We sell drive units to companies that build crop-spraying multirotors, and they keep asking for one complete unit per arm instead of separate parts they have to match themselves. So I want an arm-end propulsion unit: motor, speed controller, navigation lamp and 23 inch folding propeller in one assembly. This is the clockwise one (seen from above), 20,000 a year. It's a mid-priced product: operators buy spares, but a crash costs them more than the drive does.

Each unit lifts 5 kg at take-off and must give 11 kg (108 N) in short bursts. At 5 kg it should draw no more than 690 W. Supply is the aircraft's 12-cell pack, 48 V class, 44.4 V nominal and 52.2 V full. It goes on a 30 mm arm tube, with a 3.2 mm rivet through the top as a second lock, and the leads run about 900 mm down inside the tube. The spray nozzle bracket hangs underneath on two M3 screws 28.4 mm apart. Throttle is the usual servo pulse, and a data lead carries telemetry and sets the lamp colour. Keep the unit under 850 g with leads and under 85 mm tall, because the arms fold on top of each other in a van.

These things work in 45 °C heat, get covered in pesticide and are hosed down every evening, so the electronics need IPX6. Blades fold by hand and stay where they're put. A propeller change in the field should need only hex keys. We machine, wind and assemble in house, and have the usual suppliers for castings, forgings, mouldings, extrusions, pressings, sheet metal, rubber, circuit boards, printed parts, heat treatment and finishing.

## Design

**From 11 kg of lift to torque**

The 23 inch propeller sweeps 0.268 m². Momentum theory asks an ideal 430 W for 49 N of thrust, so 690 W from the battery is possible but leaves little to waste. I size for 1.4 N m at about 4,100 rpm in hover (600 W at the shaft) and 3.1 N m at about 6,000 rpm in a burst (1,950 W).

A 4:1 gearbox would cut the motor's torque to 0.8 N m. It would also run the motor at 24,000 rpm and put oil and a rotating seal in pesticide. I drive the propeller directly from an outer-rotor motor. The stator is 62 mm across and 15 mm long, so the peak shear in the air gap is 3.1/(2π × 0.031² × 0.015) = 34 kPa. A 50 mm stator of the same length would need 53 kPa, which I don't want from an air-cooled winding.

Wound for 180 rpm/V, the motor gives 0.053 N m/A: 26 A in the phases in hover, 59 A at the peak. At 6,000 rpm it needs 33 V, which leaves 11 V of a nominal pack for resistance and discharge. Each turn is six 0.6 mm strands, 1.7 mm², so hover runs at 15 A/mm² and full thrust at 35. The second is for bursts only.

**Everything under 85 mm**

The obvious layout stacks motor, tube clamp and controller. The clamp barrel is 34.4 mm, the controller's room 15 mm, and motor with propeller 49 mm: over 98 mm before walls. So I put the controller beside the end of the tube, at the tube's own height, with the motor above it. One keyhole-shaped body does it all, split through the tube's axis. The upper half carries the motor and one clamp jaw; the lower half carries most of the fins, the nozzle posts and the other jaw. From posts to bridge that makes 77 mm.

Both halves are die cast in A380, which suits 20,000 a year and gives fins, ducts, bosses and jaws in one shot. Casting asks for 1.2° of draft outside and 2.5° on cores. The seam, motor pad and holes are then machined. The tube's socket is cast 0.3 mm small on the radius and bored to 30.1 mm, so the step left at its inner end stops the tube. Two dowels line up the halves.

The clamp grips 39 mm of tube. Peak thrust gives 108 N × 69.5 mm = 7.5 N m about the middle of that grip, or about 290 N at each end over two thirds of its length. Four M3 screws at 0.4 N m pull roughly 0.67 kN each, so 2.7 kN in all. The jaws have windows and 2.15 mm walls, and the straps between the windows will not stand the 1.1 N m that mechanics give an M3 by habit. The torque is printed on the nose of the upper half, but a mark won't stop a heavy hand. The straps must be made to stand 1.1 N m; their thickness, and whether the tube bears it, have to be worked out.

**The hinge, where the real force is**

A blade weighs 32 g with its centre about 125 mm from the axis. I reckon with 34 g, to allow for moisture and a denser batch. At 6,000 rpm it pulls 0.034 × 628² × 0.125 = 1.7 kN, thirty times its share of the lift. A bolt standing from the hub alone would take that 3.95 mm above the hub's face: 6.7 N m on a 4 mm shank, over 1,000 MPa. So a bridge ties the tops of both bolts together. Each bolt is then in double shear with 850 N a side, which is 110 MPa at the thread root by the hub. In tension that equals 190 MPa, close to soft 304's yield of about 205 before tightening and bending. The bolts must be cold-worked, class 70 or better, and the combined stress worked out. The bridge is 4.8 mm thick. At 3.8 mm each bolt would bear on only 0.7 mm of it: 850/(4 × 0.7) = 304 MPa if clamping friction is lost, against a bearing yield near 386. That is too close for a piece that holds a blade. The extra millimetre gives 850/(4 × 1.7) = 125 MPa. The bridge's narrowest section, 19.2 mm² beside its middle hole, sees 44 MPa of direct tension.

The blade's 6 mm eye turns on a 5.95 mm brass sleeve. The bolt tightens on the sleeve, so tightening can't jam the blade. An O-ring in the hub presses washers and root together with an estimated 110 N. That gives about 0.2 N m of friction, against 0.034 × 9.81 × 0.1 = 0.03 N m from the blade's weight.

Hub and bridge are milled from 6061-T6 flat bar. A casting would be cheaper, but I don't want porosity in the two pieces that hold the blades. The blades are injection moulded in PA66-CF30 from the heel, so that the weld line falls on the unloaded side of the eye.

**Shaft, bearings and bell**

Lift goes from hub to rotor cap, up against a collar on the shaft, down to a clip and shim, into the lowest of three 626 bearings and through their outer rings to a lip in the carrier. Four M4 screws pass it to the body. A fast roll of the aircraft adds an estimated gyroscopic moment of 3.6 N m; over 13.5 mm between the outermost bearings that is 270 N, against a static rating near 0.9 kN each. A wave spring takes up the play.

The shaft is 420 steel, hardened and ground, pressed 0.05 mm tight into the turned cap. The ring is turned from steel tube, and the 28 magnets are bonded inside it, where rotation presses them outwards. The stator's 43 sheets come from a progressive die.

**Water out, heat out**

I seal the electronics but not the motor. A sealed motor would cook. Its windings are varnished and its bearings sealed, vanes under the cap throw air and water out through grooves in the rim, and ducts on both sides of the controller let air in and rinse water out. Without a heat sensor the controller couldn't tell when a burst overheats the copper, so a thermistor is bonded between the roots of two coils and reports over the data lead. Its two wires pass the deck in a grommet of their own. The bench run must show how far it lags behind the copper, and so where the controller has to cut back.

The controller's room has a silicone seam gasket standing 0.25 mm proud of its groove, a lens gasket, grommets on all leads and bonded washers under the motor screws. The transistors face down onto a 2 mm pad squeezed to 1.3 mm against the finned half. Over its full 23 × 36 mm that pad is 0.26 K/W at best. Battery and phase currents run in 3.6 × 1 mm copper bars soldered along the board, because foil alone would heat too much. Two 12 AWG leads, the throttle pair and three data cores leave through one grommet into the tube, and a tie on each supply lead keeps a pull off the solder.

**Building and servicing**

The bell is built and balanced first. Laid on its cap, it takes the spring, stator, shim, clip and bearing cover. The motor goes on the upper half, its leads through their grommets. The thermistor's cores are soldered to the logic board first, with 30 mm of slack that folds away under the deck; then the boards are screwed in place and the motor's leads soldered from below. The lower half, with lens, lamp and pad in place, closes the room with four M2.5 screws. Hub, blades and bridge come last. Two of the four hub screws lie under windows in the bridge and the other two beside it, so the whole propeller comes off with one 2.5 mm key.

**Against the brief**

- 5 kg lift: to be tested. Torque and voltage suffice on paper; thrust and winding temperature need a bench run.
- 11 kg bursts: to be tested. I estimate 92 to 121 MPa at the edge of the eye. Moist PA6-GF30 has only about 110, so the blades are of carbon-filled PA66 with some 180: 180/121 = 1.5 at room temperature. What 45 °C and repeated bursts leave of that has to be worked out. Lift also bends the root; that needs a spin test before anyone opens the throttle fully.
- 690 W at 5 kg: to be tested. It allows 90 W of losses.
- 12-cell supply: to be tested. The 63 V capacitors suit 52.2 V; the transistors are 80 V types.
- 23 inch propeller: met, 584 mm.
- Clockwise from above: met; the blades' higher, leading edges face that way.
- Tube, rivet and nozzle bracket: tube and bracket sizes met, 30.1 mm bore and two M3 threads 28.4 mm apart; the clamp's hold on the tube is to be tested. Missed: straps that stand 1.1 N m on the clamp screws, and the rivet's hole, which is 3.2 mm and must be 3.3 mm to let the rivet in.
- 900 mm leads: met, specified 900 mm long.
- Throttle, data and lamp colour: provided for; to be tested.
- Mass: met, 763 g with leads against 850 g.
- Height: met, 77 mm against 85 mm.
- IPX6 and 45 °C: to be tested. The room has no breather, so the seals see every pressure swing. It needs a membrane vent, unless a sum of the suction under a cold hose shows that the seals can take it.
- Pesticide: not shown. Solvents in some sprays crack polycarbonate, so the lens needs a soak test or a resistant clear polyamide.
- Blades fold by hand and stay put: to be tested; 0.2 N m is 1 N at 200 mm from the hinge, and the estimate has a margin of six.
- Hex keys only: met. One 2.5 mm key does all the turning. Thread locker would have to be renewed at every change, so the hub screws and pivot bolts carry a nylon locking patch instead, and spare propellers come with new ones.
- Mid price: not costed.

Another weak spot stays open. The loosest shaft and cap, when hot, may lose grip at the ends of their seat in the hardest manoeuvre; the collar is caught between cap and hub, so they can't part, but a loose seat wears. The fit must be made tighter and the cap's stress worked out.

The model that follows doesn't have the stronger straps, the harder bolts, the wider rivet hole or the tighter fit yet. They must be in before any unit is released.

design.py (build123d, millimetres) builds the pieces and their assembly, and ends with product, the parts list, where each made piece names the folder of its shop programs. Its other words: bodies: what moves as one, the first standing still; joins: how the copies of a body hold; joints: a tree, each at 0 in the pose drawn; after: joints that move first; holds_by: the pair that keeps a setting, or hand, or load; cables: drawn only; order: each copy with the way it comes from, and how far; show: about six seconds of the product at work; stands: false if it is held, hung or bolted down; mounted: what a wall, door or bench holds; part_of: the larger machine; in_place: wound, tied or threaded where it sits; carries: the load of its use; yearly: how many are made in a year; spec: the ratings, loads, sizes and flows of such a product; drives: what moves each axis; tools: tool points with their payload. Part 1 of 2:

FILE: design.py
"""Arm-end drive of a spraying multirotor: 6215 outer-rotor motor, controller, lamp, tube clamp and 23 inch folding propeller."""
import functools
import math

from build123d import *


# ---- Housing. Heights count from the seam, which runs through the tube's axis.
SEAM_Z = 19
DRAFT, CORE_DRAFT = 1.2, 2.5
SEAT_R, NECK_HALF, NECK_BLEND, MOUTH_X = 35, 18.5, 35, 89
NOSE_R, NOSE_HALF, NOSE_CORNER, NOSE_BLEND = 45, 20, 2.5, 4
SEAT_H, NOSE_H, CUP_R, DECK_H, CEILING_H = 12, 4.3, 32.8, 8, 6
FIN_H, FIN_ROUND, CHIN_H, CHIN_X, CHIN_ROOT_H = 15, 7, 11.8, -28.5, 14
CHANNEL_R, CHANNEL_H = 26, 12.6
FIN_PITCH, FIRST_SLOT_X, SLOT_COUNT, SLOT_W, SLOT_H, SLOT_CORNER = 4.5, -26.25, 26, 2.8, 5, 0.8
SLOT_XS = [FIRST_SLOT_X + FIN_PITCH * k for k in range(SLOT_COUNT)]
NOSE_EDGE, FLANK_ROUND = 0.5, 3
CREST_X, CREST_H, SHOULDER_H, SHOULDER_HALF, FLANK_H, SPINE_W = 38.3, 13.2, 12.6, 12.4, 11, 1.6
POST_X, POST_SPAN, POST_W, POST_THREAD, POST_DRILL = 5.25, 28.4, 6.6, 6, 7.5  # spray nozzle face: 2 x M3, 28.4 apart
POSTS = [(POST_X, s * POST_SPAN / 2) for s in (-1, 1)]

# ---- Clamp for the 30 mm arm tube
TUBE_BORE, BARREL_R, BARREL_X, TUBE_STOP_X = 30.1, 17.2, 47.6, 49.5
BORE_STOCK, BORE_END_X = 0.3, 50  # the socket is cast small and bored; the tube stops on the step that is left
MOUTH_LEAD, WINDOW_RAMP, LUG_ROOT = 0.6, (1, 0.35), 0.5  # lead-in of the mouth, length and depth of the ramp behind each window, fillet
SLIT_HALF, SLIT_X = 1, 52.5
LUG_XS, LUG_Y, LUG_WEB_Y, LUG_R, UPPER_LUG_H, LOWER_LUG_H = (75, 84), 20.3, 20, 3.5, 4.4, 6.5
LUGS = [(x, s * LUG_Y) for s in (-1, 1) for x in LUG_XS]
WINDOW_XS, WINDOW_W, WINDOW_L = (56.8, 70.4, 83), 5.8, 16.5
RIVET_X, RIVET_D, RIVET_PAD_D = 63.6, 3.2, 6.6

# ---- Sealed room of the controller
ROOM_FRONT_R, ROOM_CORNER = 41, 2
ROOM_SIDE = [(-50, 16.5), (-20, 16.5), (-15.5, 21), (21.5, 21), (32, 10.5), (45, 10.5)]
FLOOR_H, LAMP_FLOOR_H, LAMP_WELL_X, WALL = 9, 10.7, -32, 1.8
GROOVE_OUT, GROOVE_W, GROOVE_DEEP, GASKET_W, GASKET_H = 1.65, 1.5, 1, 1, 1.25
CASE_SCREWS = [(x, s * y) for x, y in ((SLOT_XS[1], 22.3), (SLOT_XS[14], 15.3)) for s in (-1, 1)]
CASE_BOSS_R, CASE_BOSS_H, CASE_WELL_R, CASE_SEAT_H, CASE_THREAD, CASE_DRILL = 3.9, 11, 2.7, 3, 5.7, 6.4
CASE_BORE_D = 5.3  # the cast wells are counterbored for the heads
NECK_CORES, NECK_CORE_D, NECK_CORE_H = [(32.4, s * 17.2) for s in (-1, 1)], 3.2, 8  # they core out the neck beside the case screws
DUCT_Y, DUCT_R, DUCT_CORNER, DUCT_DEEP = 25, 32.2, 1.5, 6  # air inlet and drain on each side
NOTCH_HALF, NOTCH_H, NOTCH_RIB, NOTCH_RIB_W, NOTCH_CORNER = 9.4, 7.4, 0.9, 1.6, 3
MOTOR_PAD_D, MOTOR_PAD_H, PILOT_D, PILOT_H, PILOT_FLOOR = 40, 8.7, 18, 7.5, 7.3
MOTOR_PCD = 30  # motor face: 4 x M4 on a 30 mm circle
PHASE_HOLES = [(24, y) for y in (-12, 0, 12)]
PHASE_HOLE_D, PHASE_LEAD_D, PHASE_CORE_D, GROMMET_LIP = 6, 3.5, 1.9, 0.7  # 14 AWG in silicone
SENSOR_HOLE, SENSOR_HOLE_D, SENSOR_LEAD_D, SENSOR_PITCH = (26, -6), 3.4, 0.6, 1.4  # the thermistor's two cores pass between two phase leads
DOWEL_D, DOWEL_L, DOWEL_SUNK, DOWEL_SLIP, DOWEL_PLAY_D = 2, 6, 3.5, 2.03, 2.2
DOWEL_DRILL, DOWEL_EDGE, DOWEL_ROOM, REAM_PAST = 1.8, 0.2, DOWEL_L - DOWEL_SUNK + 0.4, 0.6
SEAM_DOWELS = [(20.6, s * 25.2) for s in (-1, 1)]  # they line up the two halves of the tube's socket
MOTOR_DOWEL = (-MOTOR_PCD / 2, 0)  # it turns the motor so that its leads meet their grommets
GROMMET_SQUEEZE, LENS_SQUEEZE, SEAL_WASHER_T = 0.15, 0.2, 1

# ---- Lamp
LENS_HALF, LENS_H, LENS_WALL, LENS_SEAL, LENS_CORNER = 13, 10.1, 2, 0.6, 1.5
BROW_R, BROW_H, BROW_HALF, LENS_EAR_HALF = 43.8, 1.1, 18, 14.6
FLUTES, FLUTE_R, LENS_CHIN_X, LENS_SEAL_W = 5, 2.4, -41, 2
LAMP_X, LAMP_H, LAMP_SCREW_Y = -36.5, 5.1, 10.2
LAMP_BOARD_W, LAMP_BOARD_H, LAMP_BOARD_T, LAMP_WIRE_Y = 26.5, 9.8, 1, 2.7
LAMP_WIRE_XS, LAMP_LEAD_D = (-3.2, -1.6, 0, 1.6), 0.6

# ---- Controller
LOGIC_T, STACK_GAP, POWER_T, MOSFET_H = 1, 3.5, 1.6, 1
PAD_T, PAD_SQUEEZE = 2, 0.7  # boards, spacers, MOSFETs and pad scatter by 0.3 together, 0.66 at worst
POWER_H = LOGIC_T + STACK_GAP + POWER_T
POWER_TOP = POWER_T - POWER_H
LAND_H = POWER_H + MOSFET_H + PAD_T - PAD_SQUEEZE
LAND_X, LAND_L, LAND_W = 2.7, 23, 36
BOARD_SCREWS = [(x, s * 17.2) for x in (-11.5, 17.5) for s in (-1, 1)]
BOARD_BOSS_D, BOARD_THREAD, BOARD_DRILL = 4.6, 4.8, 6
POWER_SIDE = [(-32, 15.5), (-19.5, 15.5), (-15, 20), (21, 20), (31.5, 9.5), (37, 9.5)]
LOGIC_SIDE = [(-14.5, 20), (20.5, 20)]
TAB_X, TAB_YS = 29, (2.4, 9.6)  # a tab of the logic board between two phase leads carries the isolated side of the throttle input
PHASE_X, PHASE_YS = PHASE_HOLES[0][0], [y for _, y in PHASE_HOLES]
HEADER_X, HEADER_PITCH, HEADER_WAYS, HEADER_HOLE = -13.3, 1.27, 8, 0.65
HEADER_PINS = [(HEADER_X, ((HEADER_WAYS - 1) / 2 - k) * HEADER_PITCH) for k in range(HEADER_WAYS)]
GATE_X, GATE_PITCH, GATE_HOLE = -1.2, 2, 0.8  # a header for each half bridge
GATE_PINS = [(s * GATE_PITCH / 2, k * GATE_PITCH) for s in (-1, 1) for k in (-1, 0, 1)]
CAN_D, CAN_L, CAN_LEAD_X, CAN_SPACING, CAN_PITCH, CAN_HOLE = 10, 16, -15.3, 10.4, 5, 0.9
CAN_YS, BEAD_X, BEAD_L, BEAD_W, BEAD_H = (-CAN_SPACING, 0, CAN_SPACING), -26, 10, 7, 4
PHASE_PAD_HOLE, SUPPLY_X, SUPPLY_L = 2.4, 33, 6.4
BAR_Y, BAR_W, BAR_T, BAR_CORNER, BAR_END_X = 6, 3.6, 1, 0.5, SUPPLY_X + SUPPLY_L / 2
RAIL_X, RAIL_L, YOKE_X, STUB_L = 14.6, 28, -11.9, 6.3
PHASE_BAR_X, PHASE_HEAD_L, PHASE_HEAD_W, PHASE_EYE_D = 3.3, 4.2, 6, 5.6
# Strips of the bus bars and of the lands that they are soldered on: first x, last x, middle y, width
PLUS_STRIPS = [(RAIL_X, RAIL_X + BAR_W, 0, RAIL_L), (RAIL_X, BAR_END_X, BAR_Y, BAR_W)]
MINUS_STRIPS = [(YOKE_X, BAR_END_X, -BAR_Y, BAR_W), (YOKE_X, YOKE_X + BAR_W, 0, 2 * BAR_Y + BAR_W), (YOKE_X, YOKE_X + STUB_L, BAR_Y, BAR_W)]
PHASE_STRIPS = [(PHASE_BAR_X, PHASE_X - PHASE_EYE_D / 4, 0, BAR_W), (PHASE_BAR_X, PHASE_BAR_X + PHASE_HEAD_L, 0, PHASE_HEAD_W)]
LAMP_SOCKET, SOCKET_H, SOCKET_FLOOR_H = (-27.9, 11.6), 2.9, 9.5
DATA_PADS, THROTTLE_PADS = [(18.4, 0.6 + 2 * k) for k in range(3)], [(TAB_X - 1.3, y) for y in (5, 7)]
SIGNAL_PADS, SIGNAL_PAD_HOLE, TIE_X = DATA_PADS + THROTTLE_PADS, 0.8, 42.3
SENSOR_PADS = [(DATA_PADS[0][0], SENSOR_HOLE[1] + s) for s in (-1, 1)]
POWER_LEAD_D, POWER_CORE_D, SIGNAL_LEAD_D, LEAD_END_X = 4.5, 2.4, 1.4, 165  # the leads are 900 long
PLUG_YS, PLUG_H = (-1.5, 7), -5
POWER_WAYS = [(5.8, 3.3), (-5.8, 3.3)]  # y and depth in the grommet
SIGNAL_WAYS = [(-2, 2.1), (0, 2.1), (2, 2.1), (-1, 4), (1, 4)]

# ---- Motor
STATOR_D, STACK_H, SHEET_T, TEETH, POLES = 62, 15, 0.35, 24, 28
SHEETS = round(STACK_H / SHEET_T)
CORE_H = SHEETS * SHEET_T  # as stacked from whole sheets
STACK_Z, STATOR_BORE, YOKE_R, TOOTH_W, TIP_R, SLOT_MOUTH = 14.6, 40, 22.5, 3, 29.8, 1.8
KEY_D, KEY_R, KEY_LEAD = 4, 20.9, 0.6
CORE_COAT, CORE_COAT_R = 0.2, 21.7  # epoxy in the slots and on the ends of the stack
COIL_ROWS, PHASE_TEETH = ((23, 1.2), (29.3, 2)), (0, 1, 6, 7, 12, 13, 18, 19)  # radius and build
TOOTH_ANGLE = 360 / TEETH
PHASE_SHIFT = 4 * TOOTH_ANGLE  # with 14 pole pairs, 840 electrical degrees: the phases lie 120 apart
BUNDLE, LINK_R, CROSSOVER_RS = 1.6, 23.4, (28.6, 24.3)  # six strands laced to a square
THERMISTOR_D, THERMISTOR_L, THERMISTOR_R = 1.2, 2, 22.2
AIR_GAP, MAGNET_T, MAGNET_W, MAGNET_EDGE, BOND = 0.4, 2, 5.8, 0.5, 0.02
RING_D, RING_Z, RING_H, RING_EDGE = 70, 12.5, 19.7, 0.25
RING_BORE = STATOR_D + 2 * (AIR_GAP + MAGNET_T)
CAP_Z = RING_Z + RING_H
CAP_H, CAP_RIM_H, CAP_FLAT_R = 7.2, 6.3, 32.3
RIM_GROOVES, RIM_GROOVE_W, RIM_GROOVE_R = (1.2, 3.6), 1.3, 31.6
SPIGOT_BORE, RING_PRESS, CAP_RECESS_D, CAP_LEDGE, CAP_CEILING = 64.4, 0.09, 60.6, 0.6, 5.5
SPIGOT_H, COMB_H, COMB_GAP = CAP_Z - STACK_Z - STACK_H, 3, MAGNET_W + 0.1  # the magnets seat on the spigot between the teeth of its comb
FAN_CELLS, FAN_INNER_R, VANE_W, FAN_CORNER, RELIEF_D, RELIEF_H = 8, 13.5, 4, 2.7, 42.6, 2.7
PUTTY_L, PUTTY_T, PUTTY_H = 14, 0.7, 1.6  # spread thin, to stay behind the faces of the magnets
SHAFT_D, BEARING_D, BEARING_W, INNER_RING_D, SHIM_T = 6, 19, 6, 10.2, 1.5  # 626 bearings
BEARING_ZS = (12.5, 12.5 + BEARING_W + SHIM_T, 12.5 + 2 * BEARING_W + SHIM_T)
BEARING_TOP = BEARING_ZS[2] + BEARING_W
BEARING_SEAT_D = BEARING_D - 0.02
SPRING_D, SPRING_BORE, SPRING_L = 9.8, 6.8, 1.5  # as fitted
SHOULDER_Z = BEARING_TOP + SPRING_L
VANE_Z = SHOULDER_Z - CAP_Z
SHIM_D, SHIM_BORE, SPACER_D, SPACER_BORE = 9.8, 6.1, 18.8, 15.4
CAP_BORE, SHAFT_PRESS = 11.97, 0.05  # reamed H7 on a head ground to h6: the cap stays tight when it is hot
SHAFT_HEAD_D, SHAFT_FILLET, COLLAR_D, COLLAR_T, SHAFT_PROUD = CAP_BORE + SHAFT_PRESS, 0.4, 14, 1, 4.8
COLLAR_SEAT_D, COLLAR_SEAT_H = COLLAR_D + 0.5, COLLAR_T + 0.2
CLIP_GROOVE_D, CLIP_T, SHAFT_Z = 5, 0.7, 9  # groove for DIN 6799 size 5
CLIP_Z = BEARING_ZS[0] - SHIM_T - CLIP_T
CARRIER_Z, CARRIER_TOP, CARRIER_FOOT_D, LEDGE_D, LIP_D = 11.2, 33, 39, 43, 16
TUBE_D, DRUM_BORE, DRUM_TOP, WEB_TOP = 23, 35.6, STACK_Z + STACK_H + 0.6, 19.2
COVER_SCREW_ANGLES, COVER_POCKET_D, COVER_FLOOR_T, COUNTERSINK_D = (0, 105, 255), 15.5, 1, 6.9  # uneven, so the cover fits one way

# ---- Propeller
HUB_Z = CAP_Z + CAP_H
PIVOT_R, PROP_R = 25.5, 292
PIVOTS = (PIVOT_R, -PIVOT_R)
HUB_H, HUB_PAD_R, HUB_FLANGE_H, HUB_FLANGE_HALF, HUB_RIB_H, HUB_WAIST = 6, 6.8, 2, 9, 5.2, 4.4
HUB_PCD, HUB_SEAT_H, HUB_LUG_L, HUB_LUG_W, HUB_CORNER = 20, 4.2, 28, 9, 2.2  # hub face: 4 x M3 on a 20 mm circle
HUB_BORE, HUB_DISH_D, HEAD_SEAT_D, HUB_STEP = 6.03, 10, 6.2, 0.4
WASHER_T, WASHER_D, ROOT_T, ROOT_R, SLEEVE_D = 0.5, 14, 6.6, 8, 5.95
EYE_D = 6  # reamed: a close sleeve spreads the blade's pull
# An O-ring in each pad of the hub presses washers and root against the bridge; the bolt is tight on the sleeve
O_RING_BORE, O_RING_CORD, O_RING_SQUEEZE, O_RING_GROOVE_W, HINGE_PLAY = 8, 1.5, 0.35, 2, 0.15
O_RING_R, O_RING_GROOVE_H = (O_RING_BORE + O_RING_CORD) / 2, O_RING_CORD - O_RING_SQUEEZE - HINGE_PLAY
ROOT_Z = HUB_Z + HUB_H + HINGE_PLAY + WASHER_T
BRIDGE_Z = ROOT_Z + ROOT_T + WASHER_T
BRIDGE_H, BRIDGE_STEP_H, BRIDGE_STEP, BRIDGE_END_R, BRIDGE_HALF, BRIDGE_WAIST = 4.8, 1.5, 1, 5.8, 5.7, 3.6
BRIDGE_EYE_D, BRIDGE_WINDOW = 8, ((10.3, 3.5), (15.7, 2.5))
BOLT_D, BOLT_L, BOLT_THREAD, BOLT_HEAD_D, BOLT_HEAD_H = 4, 15.6, 6.7, 6, 2.4
BOLT_KEY, BOLT_SOCKET, BOLT_FILLET = 2.5, 1.3, 0.2
SLEEVE_BORE, SLEEVE_EDGE, WASHER_BORE, BOLT_SEAT_D, BRIDGE_EDGE = BOLT_D + 0.1, 0.2, SLEEVE_D + 0.2, BOLT_HEAD_D + 0.4, 0.4
SLEEVE_SEAT_D, SLEEVE_SEAT_H = SLEEVE_D + 0.2, 0.5  # each sleeve stands in a recess of the hub and locates the bridge by another
SLEEVE_L = ROOT_T + 2 * WASHER_T + HINGE_PLAY + 2 * SLEEVE_SEAT_H
# Blade sections from the hinge: x, leading edge y and z, trailing edge y and z, thickness, camber. The outer half has the pitch of 224.
BLADE_ROWS = [
    (1, -6.6, 4.4, 6.6, 2.2, 2.6, 0), (7, -8.4, 4.4, 8.4, 0.8, 3.0, 0.5), (13, -12.0, 4.4, 12.6, -2.6, 3.4, 1.3),
    (19, -16.0, 4.3, 18.2, -4.8, 3.8, 2.0), (25, -17.3, 4.5, 23.4, -5.5, 4.0, 2.4), (33, -17.6, 5.0, 28.2, -5.7, 4.2, 2.4),
    (43, -17.8, 5.7, 30.4, -5.9, 4.2, 2.3), (56, -17.8, 6.4, 30.4, -5.6, 4.0, 2.3), (75, -17.6, 7.1, 29.5, -4, 3.7, 2.2),
    (97, -17.3, 7.6, 27.7, -2.4, 3.3, 2.1), (125, -16.5, 8, 24.7, -0.9, 3.0, 2.0), (155, -15.4, 8.1, 21.5, 0.8, 2.7, 1.8),
    (185, -14.1, 8, 17.9, 2.6, 2.4, 1.5), (215, -12.5, 7.8, 13.9, 3.9, 2.1, 1.2), (243, -10.7, 7.6, 10.4, 4.8, 1.8, 0.9),
    (268, -9.2, 7.4, 8.2, 5.3, 1.5, 0.7)]
TIP_ROUND, LEAF_L = 11.5, 36
TRAILING_LAND = 0.85  # thick enough to fill
ROOT_CORES = [(6, 3.9, -6.5, 1.8, 13, 1.3), (6, -3.9, 6.5, 1.8, 13, 1.3), (22.5, 0, 0, 1.6, 7.5, 1)]  # x, y, angle, radius, length, end radius
ROOT_CORE_DEEP = 2.8
HUB_ANGLE, FOLD_A, FOLD_B = -49, 97.3, -88
FOLD_LIMITS = (-138, 100)  # from open, leading or trailing edge first, to just short of the hub and its screws
UP, DOWN = (Align.CENTER, Align.CENTER, Align.MIN), (Align.CENTER, Align.CENTER, Align.MAX)


def polar(r, angle):
    return r * math.cos(math.radians(angle)), r * math.sin(math.radians(angle))


def lean(height, angle):
    return height * math.tan(math.radians(angle))


def both_sides(side):
    """Corners of an outline that is symmetric about X, anticlockwise."""
    return [(x, -y) for x, y in side] + side[::-1]


MOTOR_SCREWS = [polar(MOTOR_PCD / 2, 45 + 90 * k) for k in range(4)]
COVER_SCREWS = [polar(MOTOR_PCD / 2, a) for a in COVER_SCREW_ANGLES]
HUB_SCREWS = [polar(HUB_PCD / 2, 90 * k) for k in range(4)]
THERMISTOR = polar(THERMISTOR_R, -TOOTH_ANGLE / 2)  # between the roots of two coils


def drafted(sketch, start, end, angle, edge=0):
    """A prism with the sketch's size at height start that narrows toward height end, where its edge may be rounded."""
    with BuildPart() as prism:
        for face in sketch.faces():
            plain = Solid.extrude(face, (0, 0, abs(end - start)))
            add(plain.draft(plain.faces().sort_by(Axis.Z)[1:-1], Plane.XY, angle))
        if edge:
            fillet(prism.edges().group_by(Axis.Z)[-1], edge)
    shape = prism.part if end > start else prism.part.mirror(Plane.XY)
    return shape.moved(Location((0, 0, start)))


def discs(places, radius):
    with BuildSketch() as plan:
        with Locations(*places):
            Circle(radius)
    return plan.sketch


def pads(places, length, width, corner):
    with BuildSketch() as plan:
        with Locations(*places):
            RectangleRounded(length, width, corner)
    return plan.sketch


def holes(places, d, deep):
    return [Location(place) * Solid.make_cylinder(d / 2, deep) for place in places]


def tapped(places, d, pitch, thread, drilled):
    """Blind tapped holes along +Z, each with its core hole and the drill's point."""
    core = (d - pitch) / 2
    hole = turned([(0, 0), (d / 2, 0), (d / 2, thread), (core, thread), (core, drilled), (0, drilled + lean(core, 31))])
    return [Location(place) * hole for place in places]


def reamed(places, d, deep):
    """Blind reamed holes along +Z, each with the end of its drilled hole and the drill's point."""
    core, drilled = DOWEL_DRILL / 2, deep + REAM_PAST
    hole = turned([(0, 0), (d / 2 + DOWEL_EDGE, 0), (d / 2, DOWEL_EDGE), (d / 2, deep), (core, deep), (core, drilled), (0, drilled + lean(core, 31))])
    return [Location(place) * hole for place in places]


# ================================================================ housing
def keyhole():
    """Outline of both halves at the seam."""
    with BuildSketch() as plan:
        Rectangle(NOSE_R + 1, 2 * NOSE_HALF, align=(Align.MAX, Align.CENTER))
        Circle(NOSE_R, mode=Mode.INTERSECT)
        Circle(SEAT_R)
        Rectangle(MOUTH_X + 0.3, 2 * NECK_HALF, align=(Align.MIN, Align.CENTER))
        fillet(plan.vertices().filter_by_position(Axis.X, 1, SEAT_R), NECK_BLEND)
        fillet(plan.vertices().filter_by_position(Axis.X, -SEAT_R, -1), NOSE_BLEND)
        fillet(plan.vertices().filter_by_position(Axis.X, 1 - NOSE_R, -SEAT_R), NOSE_CORNER)
    return plan.sketch


def room_plan(out=0):
    with BuildSketch() as plan:
        Circle(ROOM_FRONT_R)
        Rectangle(MOUTH_X, 2 * SEAT_R, align=(Align.MIN, Align.CENTER))
        Polygon(*both_sides(ROOM_SIDE), align=None, mode=Mode.INTERSECT)
        inward = [v for v in plan.vertices() if round(v.X, 1) in (ROOM_SIDE[1][0], ROOM_SIDE[4][0])]
        fillet([v for v in plan.vertices() if v not in inward], ROOM_CORNER)
        fillet([v for v in plan.vertices() if any(v.distance_to(w) < 0.01 for w in inward)], 2 * ROOM_CORNER)
        if out:
            offset(amount=out)
    return plan.sketch


def duct_plan():
    with BuildSketch() as plan:
        Circle(DUCT_R)
        Rectangle(2 * SEAT_R, 2 * DUCT_Y, mode=Mode.SUBTRACT)
        fillet(plan.vertices(), DUCT_CORNER)
    return plan.sketch


def notch_section(half, deep, corner):
    """A U that is open toward the seam, across the housing."""
    with BuildSketch() as section:
        Polygon((-half, 0), (half, 0), (half - lean(deep, CORE_DRAFT), deep), (lean(deep, CORE_DRAFT) - half, deep), align=None)
        fillet(section.vertices().group_by(Axis.Y)[-1], corner)
    return section.sketch


def fin_slots(places):
    top = SLOT_W / 2 + lean(SEAM_Z - SLOT_H, DRAFT)
    with BuildPart() as slots:
        with BuildSketch(Plane.XZ) as section:
            with Locations(*[(x, 0) for x in places]):
                Polygon((-SLOT_W / 2, SLOT_H), (SLOT_W / 2, SLOT_H), (top, SEAM_Z), (-top, SEAM_Z), align=None)
            fillet(section.vertices().group_by(Axis.Y)[0], SLOT_CORNER)
        extrude(amount=SEAT_R + 1, both=True)
    return slots.part


def roof(start, end, height):
    """All that lies under the shoulder line of the neck between two stations; its ends lean in."""
    fall = (height - FLANK_H) / (NECK_HALF - SHOULDER_HALF)
    eave = height - fall * (DUCT_R - SHOULDER_HALF)
    with BuildPart() as part:
        with BuildSketch(Plane.YZ.offset(start - 1)):
            Polygon((-DUCT_R, -2), (DUCT_R, -2), (DUCT_R, eave), (SHOULDER_HALF, height), (-SHOULDER_HALF, height), (-DUCT_R, eave), align=None)
        extrude(amount=end - start + 2)
        add(drafted(pads([((start + end) / 2, 0)], end - start, 3 * SEAT_R, 1), -2, SEAM_Z, DRAFT), mode=Mode.INTERSECT)
    return part.part


def flank_corners():
    """What is taken off to round the outer corner of the clamp's fins."""
    side = NECK_HALF - lean(FLANK_H, DRAFT) + 0.1
    fall = (SHOULDER_H - FLANK_H) / (NECK_HALF - SHOULDER_HALF)
    with BuildPart() as part:
        with BuildSketch(Plane.YZ.offset(SLOT_XS[16])) as section:
            Polygon(*[(-y, z) for z, y in both_sides([(0, side + 2), (FIN_H, side + 2)])], align=None)
            with BuildSketch(mode=Mode.PRIVATE) as kept:
                Polygon((-side, -1), (side, -1), (side, FLANK_H + 0.15), (0, FLANK_H + 0.15 + fall * side), (-side, FLANK_H + 0.15), align=None)
                fillet(kept.vertices().group_by(Axis.Y)[1], FLANK_ROUND)
            add(kept.sketch, mode=Mode.SUBTRACT)
            Rectangle(2 * SEAT_R, 2 * SLOT_H, mode=Mode.SUBTRACT)
        extrude(amount=MOUTH_X)
    return part.part


def jaw():
    """Barrel of the clamp, with the square shoulders that its fins stand on."""
    with BuildPart() as part:
        with BuildSketch(Plane.YZ.offset(BARREL_X - 1)):
            Circle(BARREL_R)
            foot = SHOULDER_HALF + lean(SHOULDER_H, DRAFT)
            Polygon((-foot, 0), (foot, 0), (SHOULDER_HALF, SHOULDER_H), (-SHOULDER_HALF, SHOULDER_H), align=None)
        extrude(amount=MOUTH_X)
        add(drafted(pads([(MOUTH_X, 0)], 2 * (MOUTH_X - BARREL_X), 3 * SEAT_R, 1), 2, SEAM_Z, DRAFT), mode=Mode.INTERSECT)
        add(blank(0), mode=Mode.INTERSECT)
    return part.part


def blank(stock):
    with BuildPart() as part:
        add(drafted(keyhole(), -1, SEAM_Z, DRAFT))
        split(bisect_by=Plane.XY.offset(-stock))
    return part.part


def lugs(height):
    with BuildSketch() as plan:
        with Locations(*[(x, 0) for x in LUG_XS]):
            SlotCenterToCenter(2 * LUG_Y, 2 * LUG_R, rotation=90)
        with Locations((sum(LUG_XS) / 2, 0)):
            Rectangle(LUG_XS[1] - LUG_XS[0], 2 * LUG_WEB_Y)
    return drafted(plan.sketch, SLIT_HALF / 2, height, DRAFT)


def screw_room(height):
    """Room for the clamp screws and their key between the fins."""
    return drafted(discs(LUGS, LUG_R - 0.2), SEAM_Z, height, DRAFT, LUG_ROOT)


def windows():
    with BuildSketch() as plan:
        with Locations(*[(x, 0) for x in WINDOW_XS]):
            SlotOverall(WINDOW_L + 0.3, WINDOW_W + 0.3, rotation=90)
    return drafted(plan.sketch, SEAM_Z, FLOOR_H, CORE_DRAFT)


def tube_room():
    """The tube's socket as cast, with its lead-in, a ramp behind each window that lifts the tube's edge, and the slit between the jaws."""
    bore, (run, rise), mouth = TUBE_BORE / 2, WINDOW_RAMP, MOUTH_X - MOUTH_LEAD
    cast = bore - BORE_STOCK
    with BuildPart() as ramps:
        with BuildSketch(Plane.XZ):
            for x in WINDOW_XS:
                edge = x - WINDOW_W / 2
                Polygon((edge - 2 * run, bore - rise), (x, bore - rise), (x, bore + rise), (edge, bore + rise), align=None)
        revolve(axis=Axis.X)
        add(drafted(pads([(MOUTH_X, 0)], 2 * MOUTH_X, WINDOW_L - WINDOW_W + 2, 1), 0, SEAM_Z, CORE_DRAFT), mode=Mode.INTERSECT)
    with BuildPart() as part:
        with BuildSketch(Plane.XZ):
            Polygon((TUBE_STOP_X - 1, 0), (mouth + 1.5, 0), (mouth + 1.5, bore + 1.5), (mouth - BORE_STOCK, cast), (TUBE_STOP_X - 1, cast), align=None)
        revolve(axis=Axis.X)
        add(ramps.part)
        add(drafted(pads([((TUBE_STOP_X + MOUTH_X + 2) / 2, 0)], MOUTH_X + 2 - TUBE_STOP_X, 2 * SEAT_R, 1), -1, SEAM_Z, DRAFT), mode=Mode.INTERSECT)
        with BuildSketch(Plane.XY.offset(-1)):
            with Locations((SLIT_X - 1, 0)):
                Rectangle(MOUTH_X - SLIT_X + 6, 2 * (LUG_Y + 2 * LUG_R), align=(Align.MIN, Align.CENTER))
        extrude(amount=1 + SLIT_HALF, taper=35)
    return part.part


def socket_bore():
    """The seat of the arm tube, bored in each half from its seam and dowel holes."""
    return Solid.make_cylinder(TUBE_BORE / 2, MOUTH_X, Plane.YZ.offset(BORE_END_X))


def mount_hollows():
    """What the die forms from the seam side of the motor mount."""
    with BuildPart() as room:
        add(drafted(room_plan(), -1, CEILING_H, CORE_DRAFT, 0.8))
        with BuildSketch(mode=Mode.PRIVATE) as bosses:
            with Locations(*[(x, y + math.copysign(2.5, y)) for x, y in BOARD_SCREWS]):
                SlotCenterToCenter(5, BOARD_BOSS_D + 0.6, rotation=90)
        add(drafted(bosses.sketch, CEILING_H + 1, -2, CORE_DRAFT), mode=Mode.SUBTRACT)
    return [room.part, tube_room(), drafted(discs(NECK_CORES, NECK_CORE_D / 2), -1, NECK_CORE_H, CORE_DRAFT)]


def nose_edges(part):
    """Where the sloping roof of the nose meets its front and sides."""
    return [e for e in part.edges() if e.center().X < -SEAT_R / 2 and 1 < e.bounding_box().min.Z < SEAT_H - 0.1 and e.bounding_box().max.X < 0]


def mount_skin(stock=0):
    """The outside of the motor mount, with stock on the seam and the motor pad."""
    with BuildPart() as skin:
        with BuildSketch(Plane.XZ):
            slope = (SEAT_H - NOSE_H) / (NOSE_R - SEAT_R)
            Polygon((0, -2), (NOSE_R + 1, -2), (NOSE_R + 1, NOSE_H - slope), (SEAT_R, SEAT_H), (0, SEAT_H), align=None)
        revolve(axis=Axis.Z)
        with Locations((0, 0, -2)):
            Box(SLOT_XS[15], 2 * SEAT_R + 2, SEAT_H + 2, align=(Align.MIN, Align.CENTER, Align.MIN))
        add(roof(CREST_X - 0.3, SLOT_XS[16] + 0.5, CREST_H))
        add(roof(SLOT_XS[16] - 0.5, MOUTH_X + 2, SHOULDER_H))
    with BuildPart() as cup:
        add(drafted(discs([(0, 0)], CUP_R), SEAT_H + 1, DECK_H, CORE_DRAFT, 0.8))
        add(drafted(discs([(0, 0)], MOTOR_PAD_D / 2), DECK_H - 1, MOTOR_PAD_H + stock, CORE_DRAFT), mode=Mode.SUBTRACT)
    middle, length = (CREST_X + BARREL_X) / 2 + 0.6, BARREL_X - CREST_X
    tunnel = drafted(pads([(middle, 0)], length + 4, 2 * SHOULDER_HALF + 2, 1), 2, DECK_H, DRAFT, 0.8)
    spine = drafted(pads([(middle, 0)], length, SPINE_W + 0.2, 0.4), DECK_H - 1, SHOULDER_H, DRAFT)
    rivet_pad = drafted(discs([(RIVET_X, 0)], RIVET_PAD_D / 2), FIN_H, BARREL_R + 0.2, CORE_DRAFT)
    ducts = drafted(duct_plan(), SEAT_H, -2, CORE_DRAFT)
    with BuildPart() as part:
        add(blank(stock))
        add(skin.part, mode=Mode.INTERSECT)
        fillet(nose_edges(part), NOSE_EDGE)
        add([fin_slots(SLOT_XS[15:]), flank_corners()], mode=Mode.SUBTRACT)
        add([tunnel, spine, jaw(), rivet_pad, lugs(UPPER_LUG_H)])
        add([screw_room(UPPER_LUG_H), windows(), cup.part, ducts], mode=Mode.SUBTRACT)
    return part.part


def seam_ring(width):
    with BuildSketch() as plan:
        add(room_plan(GROOVE_OUT + width / 2))
        add(room_plan(GROOVE_OUT - width / 2), mode=Mode.SUBTRACT)
    return plan.sketch


def make_motor_mount():
    with BuildPart() as part:
        add(mount_skin())
        add(mount_hollows(), mode=Mode.SUBTRACT)
        add(socket_bore(), mode=Mode.SUBTRACT)
        extrude(seam_ring(GROOVE_W), amount=GROOVE_DEEP, dir=(0, 0, 1), mode=Mode.SUBTRACT)
        with Locations((0, 0, PILOT_FLOOR)):
            Cylinder(PILOT_D / 2, SEAT_H, align=UP, mode=Mode.SUBTRACT)
        add([*reamed(SEAM_DOWELS, DOWEL_D, DOWEL_SUNK), *holes([(*MOTOR_DOWEL, PILOT_FLOOR)], DOWEL_PLAY_D, SEAT_H)], mode=Mode.SUBTRACT)
        add([*holes(MOTOR_SCREWS, 4.5, SEAT_H), *holes(PHASE_HOLES, PHASE_HOLE_D, SEAT_H), *holes([SENSOR_HOLE], SENSOR_HOLE_D, SEAT_H), *holes(LUGS, 3.4, SLOT_H), *holes([(RIVET_X, 0)], RIVET_D, SEAM_Z),
             *tapped(CASE_SCREWS, 2.5, 0.45, CASE_THREAD, CASE_DRILL), *tapped(BOARD_SCREWS, 2, 0.4, BOARD_THREAD, BOARD_DRILL)], mode=Mode.SUBTRACT)
    return part.part


def lead_notch(over=0, out=0):
    """Seat of the lead grommet in the rear wall, with the groove for its rib."""
    start, end = ROOM_SIDE[-1][0], TUBE_STOP_X
    with BuildPart() as part:
        extrude(Plane.YZ.offset(start - over) * notch_section(NOTCH_HALF + out, NOTCH_H + out, NOTCH_CORNER + out), amount=end - start + 2 * over)
        rib = notch_section(NOTCH_HALF + NOTCH_RIB, NOTCH_H + NOTCH_RIB, NOTCH_CORNER + NOTCH_RIB)
        with BuildPart():
            extrude(Plane.YZ.offset(start) * rib, amount=end - start)
            add(drafted(pads([((start + end) / 2, 0)], NOTCH_RIB_W + 0.3, SEAT_R, 0.5), -1, SEAT_H, DRAFT), mode=Mode.INTERSECT)
    return part.part


def brow(play=0):
    """The thin rim of the lens that runs along the seam to the corners of the nose."""
    with BuildSketch() as plan:
        Circle(NOSE_R + 1)
        Circle(BROW_R + play, mode=Mode.SUBTRACT)
        Rectangle(2 * NOSE_R, 2 * (BROW_HALF - play), align=(Align.MAX, Align.CENTER), mode=Mode.INTERSECT)
    return plan.sketch


def chin():
    """All that lies within the sloping underside of the nose."""
    with BuildPart() as part:
        with BuildSketch(Plane.XZ):
            Polygon((-NOSE_R - 1, -2), (SLOT_XS[0], -2), (SLOT_XS[0], CHIN_ROOT_H), (CHIN_X, CHIN_ROOT_H), (-NOSE_R - 1, CHIN_H), align=None)
        extrude(amount=DUCT_Y, both=True)
    return part.part


def chin_edges(part):
    """Where the underside of the nose meets its front; a round runs on from there along the sides."""
    return [e for e in part.edges().filter_by(GeomType.ELLIPSE) if e.center().Z > CHIN_H and e.center().X < -SEAT_R]


def housing_hollows(stock=0):
    """What the die forms from the seam side of the finned housing."""
    with BuildPart() as well:
        add(drafted(room_plan(), -1, LAMP_FLOOR_H, CORE_DRAFT, 0.8))
        add(drafted(pads([(LAMP_WELL_X - 10, 0)], 20, 2 * SEAT_R, 1), -2, SEAT_H, CORE_DRAFT), mode=Mode.INTERSECT)
    with BuildPart() as notches:
        add(lead_notch(1))
        window = notch_section(LENS_HALF + LENS_SEAL, LAMP_FLOOR_H, LENS_CORNER + LENS_SEAL)
        extrude(Plane.YZ.offset(-NOSE_R - 2) * window, amount=NOSE_R + 2 + LAMP_X)
        extrude(Plane.YZ.offset(-NOSE_R - 2) * notch_section(LENS_HALF + LENS_SEAL, FIN_H, 0.5), amount=NOSE_R + 2 + LENS_CHIN_X + 0.2)
        extrude(brow(), amount=BROW_H)
        extrude(notches.faces().filter_by(Plane.XY).group_by(Axis.Z)[0], amount=1)
    with BuildPart() as room:
        add(drafted(room_plan(), -1, FLOOR_H, CORE_DRAFT, 0.8))
        add(well.part)
        socket_x, socket_y = LAMP_SOCKET[0], -LAMP_SOCKET[1]  # this half is turned over about X
        add(drafted(pads([(socket_x - 1.5, socket_y + 1.5)], 10.4, 8.4, 1), FLOOR_H - 1, SOCKET_FLOOR_H, CORE_DRAFT))
        add(drafted(pads([(LAND_X, 0)], LAND_L, LAND_W, 2), FLOOR_H + 0.5, LAND_H - stock, CORE_DRAFT), mode=Mode.SUBTRACT)
        add(notches.part)
    return [room.part, tube_room(), drafted(duct_plan(), -1, DUCT_DEEP, CORE_DRAFT)]


def housing_skin(stock=0):
    """The outside of the finned housing, fins up, with stock on the seam."""
    rear, half = ROOM_SIDE[-1]
    with BuildSketch() as tub_plan:  # the tub runs on into the jaw, round the seat of the lead grommet
        add(room_plan(WALL))
        with Locations((rear, 0)):
            Rectangle(2 * (SLIT_X - rear), 2 * (half + WALL))
    tub = drafted(tub_plan.sketch, 2, FLOOR_H + WALL, DRAFT, 2)
    with BuildPart() as slots:  # they end on the lugs, which run into the fins beside them
        add(fin_slots(SLOT_XS))
        with Locations((sum(LUG_XS) / 2, 0)):
            Box(LUG_XS[1] - LUG_XS[0] + 2 * (LUG_R + LUG_ROOT), 3 * SEAT_R, LOWER_LUG_H, align=UP, mode=Mode.SUBTRACT)
    with BuildSketch() as boss_plan:
        with Locations(*[(x, y - math.copysign(1.5, y)) for x, y in CASE_SCREWS]):
            SlotCenterToCenter(3, 2 * CASE_BOSS_R, rotation=90)
    bosses = drafted(boss_plan.sketch, 2, CASE_BOSS_H, DRAFT)
    wells = drafted(discs(CASE_SCREWS, CASE_WELL_R), SEAM_Z, CASE_SEAT_H, DRAFT)
    mouths = drafted(discs(CASE_SCREWS, CASE_BOSS_R + 0.2), SEAM_Z, CASE_BOSS_H, CORE_DRAFT)
    posts = drafted(pads(POSTS, POST_W, POST_W, 1.5), FLOOR_H + 1.2, SEAM_Z, DRAFT)
    with BuildPart() as skin:
        with BuildSketch(Plane.XZ) as section:
            Polygon((0, -2), (SEAT_R + 0.2, -2), (SEAT_R + 0.2, FIN_H), (0, FIN_H), align=None)
            fillet(section.vertices().group_by(Axis.Y)[-1].sort_by(Axis.X)[-1], FIN_ROUND)
        revolve(axis=Axis.Z)
        add([chin(), roof(SLOT_XS[9], SLOT_XS[16] + 0.5, FIN_H), roof(SLOT_XS[16] - 0.5, MOUTH_X + 2, SHOULDER_H)])
    with BuildPart() as part:
        add(blank(stock))
        add(skin.part, mode=Mode.INTERSECT)
        with Locations((0, 0, CHANNEL_H + CHANNEL_R)):
            Cylinder(CHANNEL_R, 2 * SLOT_XS[16], rotation=(0, -90, 0), mode=Mode.SUBTRACT)
        add([slots.part, flank_corners()], mode=Mode.SUBTRACT)
        add([tub, bosses, posts, jaw(), lugs(LOWER_LUG_H)])
        add([screw_room(LOWER_LUG_H), windows(), wells, mouths], mode=Mode.SUBTRACT)
        fillet(chin_edges(part), NOSE_EDGE)
    return part.part


def make_finned_housing():
    with BuildPart() as part:
        add(housing_skin())
        add(housing_hollows(), mode=Mode.SUBTRACT)
        add(socket_bore(), mode=Mode.SUBTRACT)
        add(holes([(x, y, CASE_SEAT_H) for x, y in CASE_SCREWS], CASE_BORE_D, CASE_BOSS_H), mode=Mode.SUBTRACT)
        add([*holes(CASE_SCREWS, 2.9, SLOT_H), *holes(LUGS, 3, LOWER_LUG_H + 1), *reamed(SEAM_DOWELS, DOWEL_SLIP, DOWEL_ROOM),
             *[Location((0, 0, SEAM_Z), (180, 0, 0)) * hole for hole in tapped(POSTS, 3, 0.5, POST_THREAD, POST_DRILL)]], mode=Mode.SUBTRACT)
    return part.part


def make_seam_gasket():
    with BuildPart() as part:
        extrude(seam_ring(GASKET_W), amount=GASKET_H, dir=(0, 0, 1))
    return part.part


def make_lead_grommet():
    with BuildPart() as part:
        add(lead_notch(out=GROMMET_SQUEEZE))
        extrude(part.faces().sort_by(Axis.Z)[0], amount=0.2)
        with BuildSketch(Plane.YZ):
            with Locations(*POWER_WAYS):
                Circle(POWER_LEAD_D / 2 - GROMMET_SQUEEZE)
            with Locations(*SIGNAL_WAYS):
                Circle((SIGNAL_LEAD_D - GROMMET_SQUEEZE) / 2)
        extrude(amount=MOUTH_X, mode=Mode.SUBTRACT)
    return part.part


def make_thermal_pad():
    with BuildPart() as part:
        extrude(pads([(0, 0)], LAND_L, LAND_W, 2), amount=PAD_T)
    return part.part


def make_phase_grommet():
    bore, neck, lip, deck = (PHASE_LEAD_D - GROMMET_SQUEEZE) / 2, PHASE_HOLE_D / 2 + GROMMET_SQUEEZE, PHASE_HOLE_D / 2 + GROMMET_LIP, DECK_H - CEILING_H
    return turned([(bore, -1), (lip, -1), (lip, 0), (neck, 0), (neck, deck), (lip, deck), (lip, deck + 1), (bore, deck + 1)])


def make_sensor_grommet():
    """Like a phase grommet, with a hole for each core of the thermistor."""
    neck, lip, deck = SENSOR_HOLE_D / 2 + GROMMET_SQUEEZE, SENSOR_HOLE_D / 2 + GROMMET_LIP, DECK_H - CEILING_H
    with BuildPart() as part:
        add(turned([(0, -1), (lip, -1), (lip, 0), (neck, 0), (neck, deck), (lip, deck), (lip, deck + 1), (0, deck + 1)]))
        with Locations(*[(0, s * SENSOR_PITCH / 2) for s in (-1, 1)]):
            Hole((SENSOR_LEAD_D - GROMMET_SQUEEZE) / 2)
    return part.part


def make_sealing_washer():
    """Steel ring with a bonded rubber lip, under each screw that passes through the deck."""
    return ring(7.2, 4.1, SEAL_WASHER_T)


def make_cable_tie():
    """Drawn tight on a supply lead inside the wall, it keeps a pull off the solder."""
    with BuildPart() as part:
        with BuildSketch(Plane.YZ):
            Circle(POWER_LEAD_D / 2 + 1)
            Circle(POWER_LEAD_D / 2, mode=Mode.SUBTRACT)
        extrude(amount=1.25, both=True)
        with Locations((0, 0, POWER_LEAD_D / 2 + 0.1)):
            Box(4.5, 4, 3.5, align=UP)
    return part.part


# ================================================================ lamp
def lens_hollow():
    """The room behind the fluted face and the pilot holes of the board's screws, open toward +X."""
    back = Plane((LAMP_X, 0, LAMP_H), x_dir=(0, 1, 0), z_dir=(-1, 0, 0))
    screws = [(s * LAMP_SCREW_Y, 0) for s in (-1, 1)]
    with BuildPart() as part:
        with BuildSketch() as plan:
            Circle(NOSE_R - LENS_WALL)
            with PolarLocations(NOSE_R - LENS_WALL + FLUTE_R - 0.35, FLUTES, 172, 20):
                Circle(FLUTE_R, mode=Mode.SUBTRACT)
        extrude(amount=LENS_H)
        add(back * drafted(pads([(0, 0)], 2 * (LENS_HALF - 1.6), LENS_H - 3, 1), -1, 10, DRAFT), mode=Mode.INTERSECT)
        add(back * drafted(pads([(1.15 * y, z) for y, z in screws], 7.6, 4.4, 2.1), 11, -2, 0.6), mode=Mode.SUBTRACT)
        add(back * drafted(discs(screws, 0.92), -1, 6, 0.6))
    return part.part


def lens_solid():
    with BuildPart() as ears:
        extrude(Plane.YZ.offset(LAMP_X) * notch_section(LENS_EAR_HALF, LENS_H, LENS_CORNER), amount=10, dir=(-1, 0, 0))
        add(drafted(discs([(0, 0)], ROOM_FRONT_R - 0.15), -1, SEAT_H, CORE_DRAFT), mode=Mode.INTERSECT)
    with BuildPart() as part:
        extrude(Plane.YZ.offset(LAMP_X) * notch_section(LENS_HALF, LENS_H, LENS_CORNER), amount=10, dir=(-1, 0, 0))
        extrude(Plane.YZ.offset(LENS_CHIN_X) * notch_section(LENS_HALF + LENS_SEAL - 0.15, FIN_H, 0.5), amount=10, dir=(-1, 0, 0))
        extrude(brow(0.05), amount=BROW_H)
        add(blank(1), mode=Mode.INTERSECT)
        add(chin(), mode=Mode.INTERSECT)
        fillet(chin_edges(part), NOSE_EDGE)
        add(ears.part)
    return part.part

def make_lens():
    with BuildPart() as part:
        add(lens_solid())
        add(lens_hollow(), mode=Mode.SUBTRACT)
    return part.part


def make_lens_gasket():
    with BuildPart() as part:
        with BuildSketch(Plane.YZ.offset(LENS_CHIN_X + 0.25)):
            add(notch_section(LENS_HALF + LENS_SEAL, LAMP_FLOOR_H, LENS_CORNER + LENS_SEAL))
            add(notch_section(LENS_HALF - LENS_SQUEEZE, LENS_H - LENS_SQUEEZE, LENS_CORNER), mode=Mode.SUBTRACT)
        extrude(amount=LENS_SEAL_W)
    return part.part


# ================================================================ boards
def board(corners, thickness, *holes):
    with BuildPart() as part:
        with BuildSketch() as plan:
            Polygon(*corners, align=None)
            fillet(plan.vertices(), 1)
            for places, d in holes:
                with Locations(*places):
                    Circle(d / 2, mode=Mode.SUBTRACT)
        extrude(amount=thickness)
    return part.part


def make_power_board():
    can_leads = [(CAN_LEAD_X, y + s * CAN_PITCH / 2) for y in CAN_YS for s in (-1, 1)]
    return board(both_sides(POWER_SIDE), POWER_T, (BOARD_SCREWS, 2.2), (PHASE_HOLES, PHASE_PAD_HOLE), (HEADER_PINS, HEADER_HOLE), (can_leads, CAN_HOLE))


def make_logic_board():
    gate_pins = [(GATE_X + u, y + v) for y in PHASE_YS for u, v in GATE_PINS]
    corners, root = both_sides(LOGIC_SIDE), LOGIC_SIDE[-1][0]
    tab = [(root, TAB_YS[0]), (TAB_X, TAB_YS[0]), (TAB_X, TAB_YS[1]), (root, TAB_YS[1])]
    return board(corners[:2] + tab + corners[2:], LOGIC_T, (BOARD_SCREWS, 2.2), (HEADER_PINS, HEADER_HOLE), (gate_pins, GATE_HOLE), (SIGNAL_PADS + SENSOR_PADS, SIGNAL_PAD_HOLE))


def make_lamp_board():
    side = [(s * LAMP_BOARD_W / 2, LAMP_BOARD_H / 2) for s in (-1, 1)]
    return board(both_sides(side), LAMP_BOARD_T, ([(s * LAMP_SCREW_Y, 0) for s in (-1, 1)], 2.4))


def bar_plan(strips):
    """Outline of a bus bar."""
    with BuildSketch() as plan:
        for start, end, y, width in strips:
            with Locations((start, y)):
                Rectangle(end - start, width, align=(Align.MIN, Align.CENTER))
        fillet(plan.vertices(), BAR_CORNER)
    return plan.sketch


def make_plus_bar():
    """Under the board, from the plus lead to a rail along the drains of the upper MOSFETs."""
    with BuildPart() as part:
        extrude(bar_plan(PLUS_STRIPS), amount=BAR_T, dir=(0, 0, 1))
    return part.part


def make_minus_bar():
    """On top of the board: the minus lead lies on its end, and its yoke lies over the vias of the three shunts."""
    with BuildPart() as part:
        extrude(bar_plan(MINUS_STRIPS), amount=BAR_T, dir=(0, 0, 1))
    return part.part


def make_phase_bar():
    """From the vias in the middle of a half bridge to the eye in which its motor lead is soldered."""
    with BuildPart() as part:
        with BuildSketch():
            add(bar_plan(PHASE_STRIPS))
            with Locations((PHASE_X, 0)):
                Circle(PHASE_EYE_D / 2)
                Circle(PHASE_PAD_HOLE / 2, mode=Mode.SUBTRACT)
        extrude(amount=BAR_T, dir=(0, 0, 1))
    return part.part


def make_stacking_header():
    with BuildPart() as part:
        with Locations((HEADER_X, 0)):
            Box(2.1, HEADER_WAYS * HEADER_PITCH, STACK_GAP, align=UP)
        with Locations(*[(x, y, -POWER_T - 0.6) for x, y in HEADER_PINS]):
            Box(0.4, 0.4, POWER_H + 1.2, align=UP)
    return part.part


def make_gate_header():
    """Its feet are soldered on the power board, its pins through the logic board."""
    with BuildPart() as part:
        with Locations((0, 0, 0.5)):
            Box(2 * GATE_PITCH, 3 * GATE_PITCH, STACK_GAP - 0.5, align=UP)
        with Locations(*GATE_PINS):
            Box(0.5, 0.5, STACK_GAP + LOGIC_T + 0.6, align=UP)
        with Locations(*[(1.8 * x, y) for x, y in GATE_PINS]):
            Box(1.9, 0.5, 0.4, align=UP)
    return part.part


def make_capacitor():
    """It lies on the board along -X, with its leads bent down through it."""
    with BuildPart() as part:
        with Locations((-1.2, 0, CAN_D / 2)):
            Cylinder(CAN_D / 2, CAN_L, rotation=(0, -90, 0), align=UP)
        fillet(part.edges().filter_by(GeomType.CIRCLE), 0.6)
        for y in (-CAN_PITCH / 2, CAN_PITCH / 2):
            with BuildLine():
                FilletPolyline((0, y, -POWER_T - 0.8), (0, y, CAN_D / 2), (-2, y, CAN_D / 2), radius=0.8)
            with BuildSketch(Plane((0, y, -POWER_T - 0.8))):
                Circle(0.3)
            sweep()
    return part.part


def make_capacitor_glue():
    """A bead between two cans that fixes both to the board."""
    with BuildPart() as part:
        Box(BEAD_L, BEAD_W, BEAD_H, align=UP)
        with Locations(*[(0, s * CAN_SPACING / 2, CAN_D / 2) for s in (-1, 1)]):
            Cylinder(CAN_D / 2, BEAD_L, rotation=(0, 90, 0), mode=Mode.SUBTRACT)
    return part.part


def make_board_spacer():
    return ring(4, 2.2, STACK_GAP)


def make_lamp_connector():
    """Side-entry socket under the power board; its plug lies open once the finned housing is off."""
    with BuildPart() as part:
        with Locations((0, 0.45)):
            Box(6, 4.25, SOCKET_H, align=UP)
        with Locations((0, 3.5, 0.1)):
            Box(5, 2.1, SOCKET_H - 0.1, align=UP)
    return part.part


def make_servo_plug():
    with BuildPart() as part:
        Box(14, 7.9, 2.7, align=(Align.MIN, Align.CENTER, Align.MIN))
        chamfer(part.edges().filter_by(Axis.X).group_by(Axis.Z)[-1], 0.7)
        with Locations(*[(14, 2.54 * k, 1.35) for k in (-1, 0, 1)]):
            Box(12, 1, 1, mode=Mode.SUBTRACT)
    return part.part


# ================================================================ motor
def turned(profile):
    """A round piece from the corners of its half section, each (radius, height)."""
    with BuildPart() as part:
        with BuildSketch(Plane.XZ):
            Polygon(*profile, align=None)
        revolve(axis=Axis.Z)
    return part.part


def ring(outside, bore, height):
    with BuildPart() as part:
        Cylinder(outside / 2, height, align=UP)
        Hole(bore / 2)
    return part.part


def stator_slot(coat=0):
    with BuildSketch() as slot:
        Circle(TIP_R - coat)
        Circle(YOKE_R + coat, mode=Mode.SUBTRACT)
        apex = (TOOTH_W / 2 + coat) / math.sin(math.pi / TEETH)
        x, y = polar(STATOR_D, TOOTH_ANGLE / 2)
        Polygon((apex, 0), (apex + x, -y), (apex + x, y), align=None, mode=Mode.INTERSECT)
        with Locations((STATOR_D / 2, 0)):
            Rectangle(4, SLOT_MOUTH - 2 * coat)
        if not coat:
            fillet([v for v in slot.vertices() if abs(v.Y) > SLOT_MOUTH / 2 + 0.1], 0.3)
    return slot.sketch


def make_lamination():
    with BuildPart() as part:
        with BuildSketch():
            Circle(STATOR_D / 2)
            Circle(STATOR_BORE / 2, mode=Mode.SUBTRACT)
            with Locations((-KEY_R, 0)):
                Circle(KEY_D / 2 - 0.05)
            with PolarLocations(0, TEETH, 180 / TEETH):
                add(stator_slot(), mode=Mode.SUBTRACT)
        extrude(amount=SHEET_T)
    return part.part


def make_core_coat():
    """Epoxy, fused on the finished stack: it lines the slots and covers the teeth's ends and edges. Bore, seat and air gap stay bare."""
    with BuildPart() as part:
        with BuildSketch(Plane.XY.offset(-CORE_COAT)):
            Circle(STATOR_D / 2)
            Circle(CORE_COAT_R, mode=Mode.SUBTRACT)
            with PolarLocations(0, TEETH, TOOTH_ANGLE / 2):
                add(stator_slot(CORE_COAT), mode=Mode.SUBTRACT)
        extrude(amount=CORE_H + 2 * CORE_COAT)
        extrude(make_lamination().faces().sort_by(Axis.Z)[0], amount=CORE_H, dir=(0, 0, 1), mode=Mode.SUBTRACT)
    return part.part


def make_phase_winding():
    """Eight tooth coils in series, each four turns of six strands, with the crossovers that join their pairs over the other phases.
    Teeth 0, 7, 12 and 19 are wound clockwise, teeth 1, 6, 13 and 18 the other way. Tooth 0 takes the lead, tooth 19 the star point."""
    with BuildPart() as coil:
        for radius, build in COIL_ROWS:
            with BuildSketch(Plane((radius, 0, CORE_H / 2), x_dir=(0, 1, 0), z_dir=(1, 0, 0))):
                RectangleRounded(TOOTH_W + 2 * (CORE_COAT + build), CORE_H + 2 * (CORE_COAT + build), build + 0.6)
        loft(ruled=True)
        with Locations((TIP_R, 0, CORE_H / 2)):
            Box(TIP_R, TOOTH_W + 2 * CORE_COAT, CORE_H + 2 * CORE_COAT, mode=Mode.SUBTRACT)
    top = CORE_H + CORE_COAT + COIL_ROWS[1][1] + 0.1
    with BuildPart() as part:
        for tooth in PHASE_TEETH:
            add(coil.part, rotation=(0, 0, tooth * TOOTH_ANGLE))
        for first, second in zip(PHASE_TEETH, PHASE_TEETH[1:]):
            start, end = (LINK_R, LINK_R) if second == first + 1 else CROSSOVER_RS
            way = [polar(start, first * TOOTH_ANGLE), polar((start + end) / 2, (first + second) * TOOTH_ANGLE / 2), polar(end, second * TOOTH_ANGLE)]
            with BuildSketch(Plane.XY.offset(top)):
                SlotArc(Edge.make_three_point_arc(*way), BUNDLE)
            extrude(amount=BUNDLE, dir=(0, 0, 1))
            with Locations((*way[0], top), (*way[2], top)):
                Cylinder(BUNDLE / 2 - 0.02, BUNDLE, align=DOWN)
    return part.part


def make_thermistor():
    """Bonded to the end of the core between two coils, with its cores downward."""
    return turned([(0, 0), (THERMISTOR_D / 2, 0), (THERMISTOR_D / 2, THERMISTOR_L), (0, THERMISTOR_L)])


def carrier_outside():
    seat, top = STATOR_BORE / 2 - BOND, DRUM_TOP
    return [(TUBE_D / 2 - 0.3, CARRIER_TOP), (TUBE_D / 2, CARRIER_TOP - 0.3), (TUBE_D / 2, top), (seat - 0.5, top), (seat, top - 0.5), (seat, STACK_Z),
            (LEDGE_D / 2, STACK_Z), (LEDGE_D / 2, STACK_Z - 1.5), (CARRIER_FOOT_D / 2, CARRIER_Z)]


def carrier_inside():
    return [(BEARING_D / 2 + 0.4, CARRIER_Z), (BEARING_SEAT_D / 2, CARRIER_Z + 0.4), (BEARING_SEAT_D / 2, BEARING_TOP), (LIP_D / 2, BEARING_TOP), (LIP_D / 2, CARRIER_TOP)]


def make_stator_carrier():
    with BuildPart() as part:
        add(turned(carrier_outside() + carrier_inside()))
        with BuildSketch(Plane.XY.offset(WEB_TOP)):
            Circle(DRUM_BORE / 2)
            Circle(TUBE_D / 2, mode=Mode.SUBTRACT)
        extrude(amount=STACK_H, mode=Mode.SUBTRACT)
        with Locations((-KEY_R, 0, DRUM_TOP)):
            CounterSinkHole(KEY_D / 2, KEY_D / 2 + KEY_LEAD, DRUM_TOP - STACK_Z, counter_sink_angle=90)
        with Locations(*MOTOR_SCREWS):
            Hole(2)
        with Locations(*COVER_SCREWS):
            Hole(1.5)
        with Locations(MOTOR_DOWEL):
            Hole(DOWEL_PLAY_D / 2)
    return part.part


def cover_underside():
    pilot, rim = PILOT_D / 2 - 0.03, CARRIER_FOOT_D / 2
    return [(pilot - 0.3, PILOT_H), (pilot, PILOT_H + 0.3), (pilot, MOTOR_PAD_H), (rim, MOTOR_PAD_H)]


def cover_top():
    spigot, rim = BEARING_SEAT_D / 2 - 0.03, CARRIER_FOOT_D / 2
    return [(spigot - 0.3, BEARING_ZS[0]), (spigot, BEARING_ZS[0] - 0.3), (spigot, CARRIER_Z), (rim, CARRIER_Z)]


def make_bearing_cover():
    floor = PILOT_H + COVER_FLOOR_T
    with BuildPart() as part:
        add(turned([(0, PILOT_H), *cover_underside(), *cover_top()[::-1], (COVER_POCKET_D / 2, BEARING_ZS[0]), (COVER_POCKET_D / 2, floor), (0, floor)]))
        with Locations(*MOTOR_SCREWS):
            Hole(4.5 / 2)
        with Locations(MOTOR_DOWEL):
            Hole(DOWEL_D / 2)
        with Locations(*[Location((x, y, MOTOR_PAD_H), (180, 0, 0)) for x, y in COVER_SCREWS]):
            CounterSinkHole(3.4 / 2, COUNTERSINK_D / 2, counter_sink_angle=90)
    return part.part


def make_shim():
    return ring(SHIM_D, SHIM_BORE, SHIM_T)


def make_bearing_spacer():
    return ring(SPACER_D, SPACER_BORE, SHIM_T)


def make_wave_spring():
    """Between the shaft's head and the top inner ring. It lifts the shaft as the thrust does, and sets the upper bearings against the lowest."""
    return ring(SPRING_D, SPRING_BORE, SPRING_L)
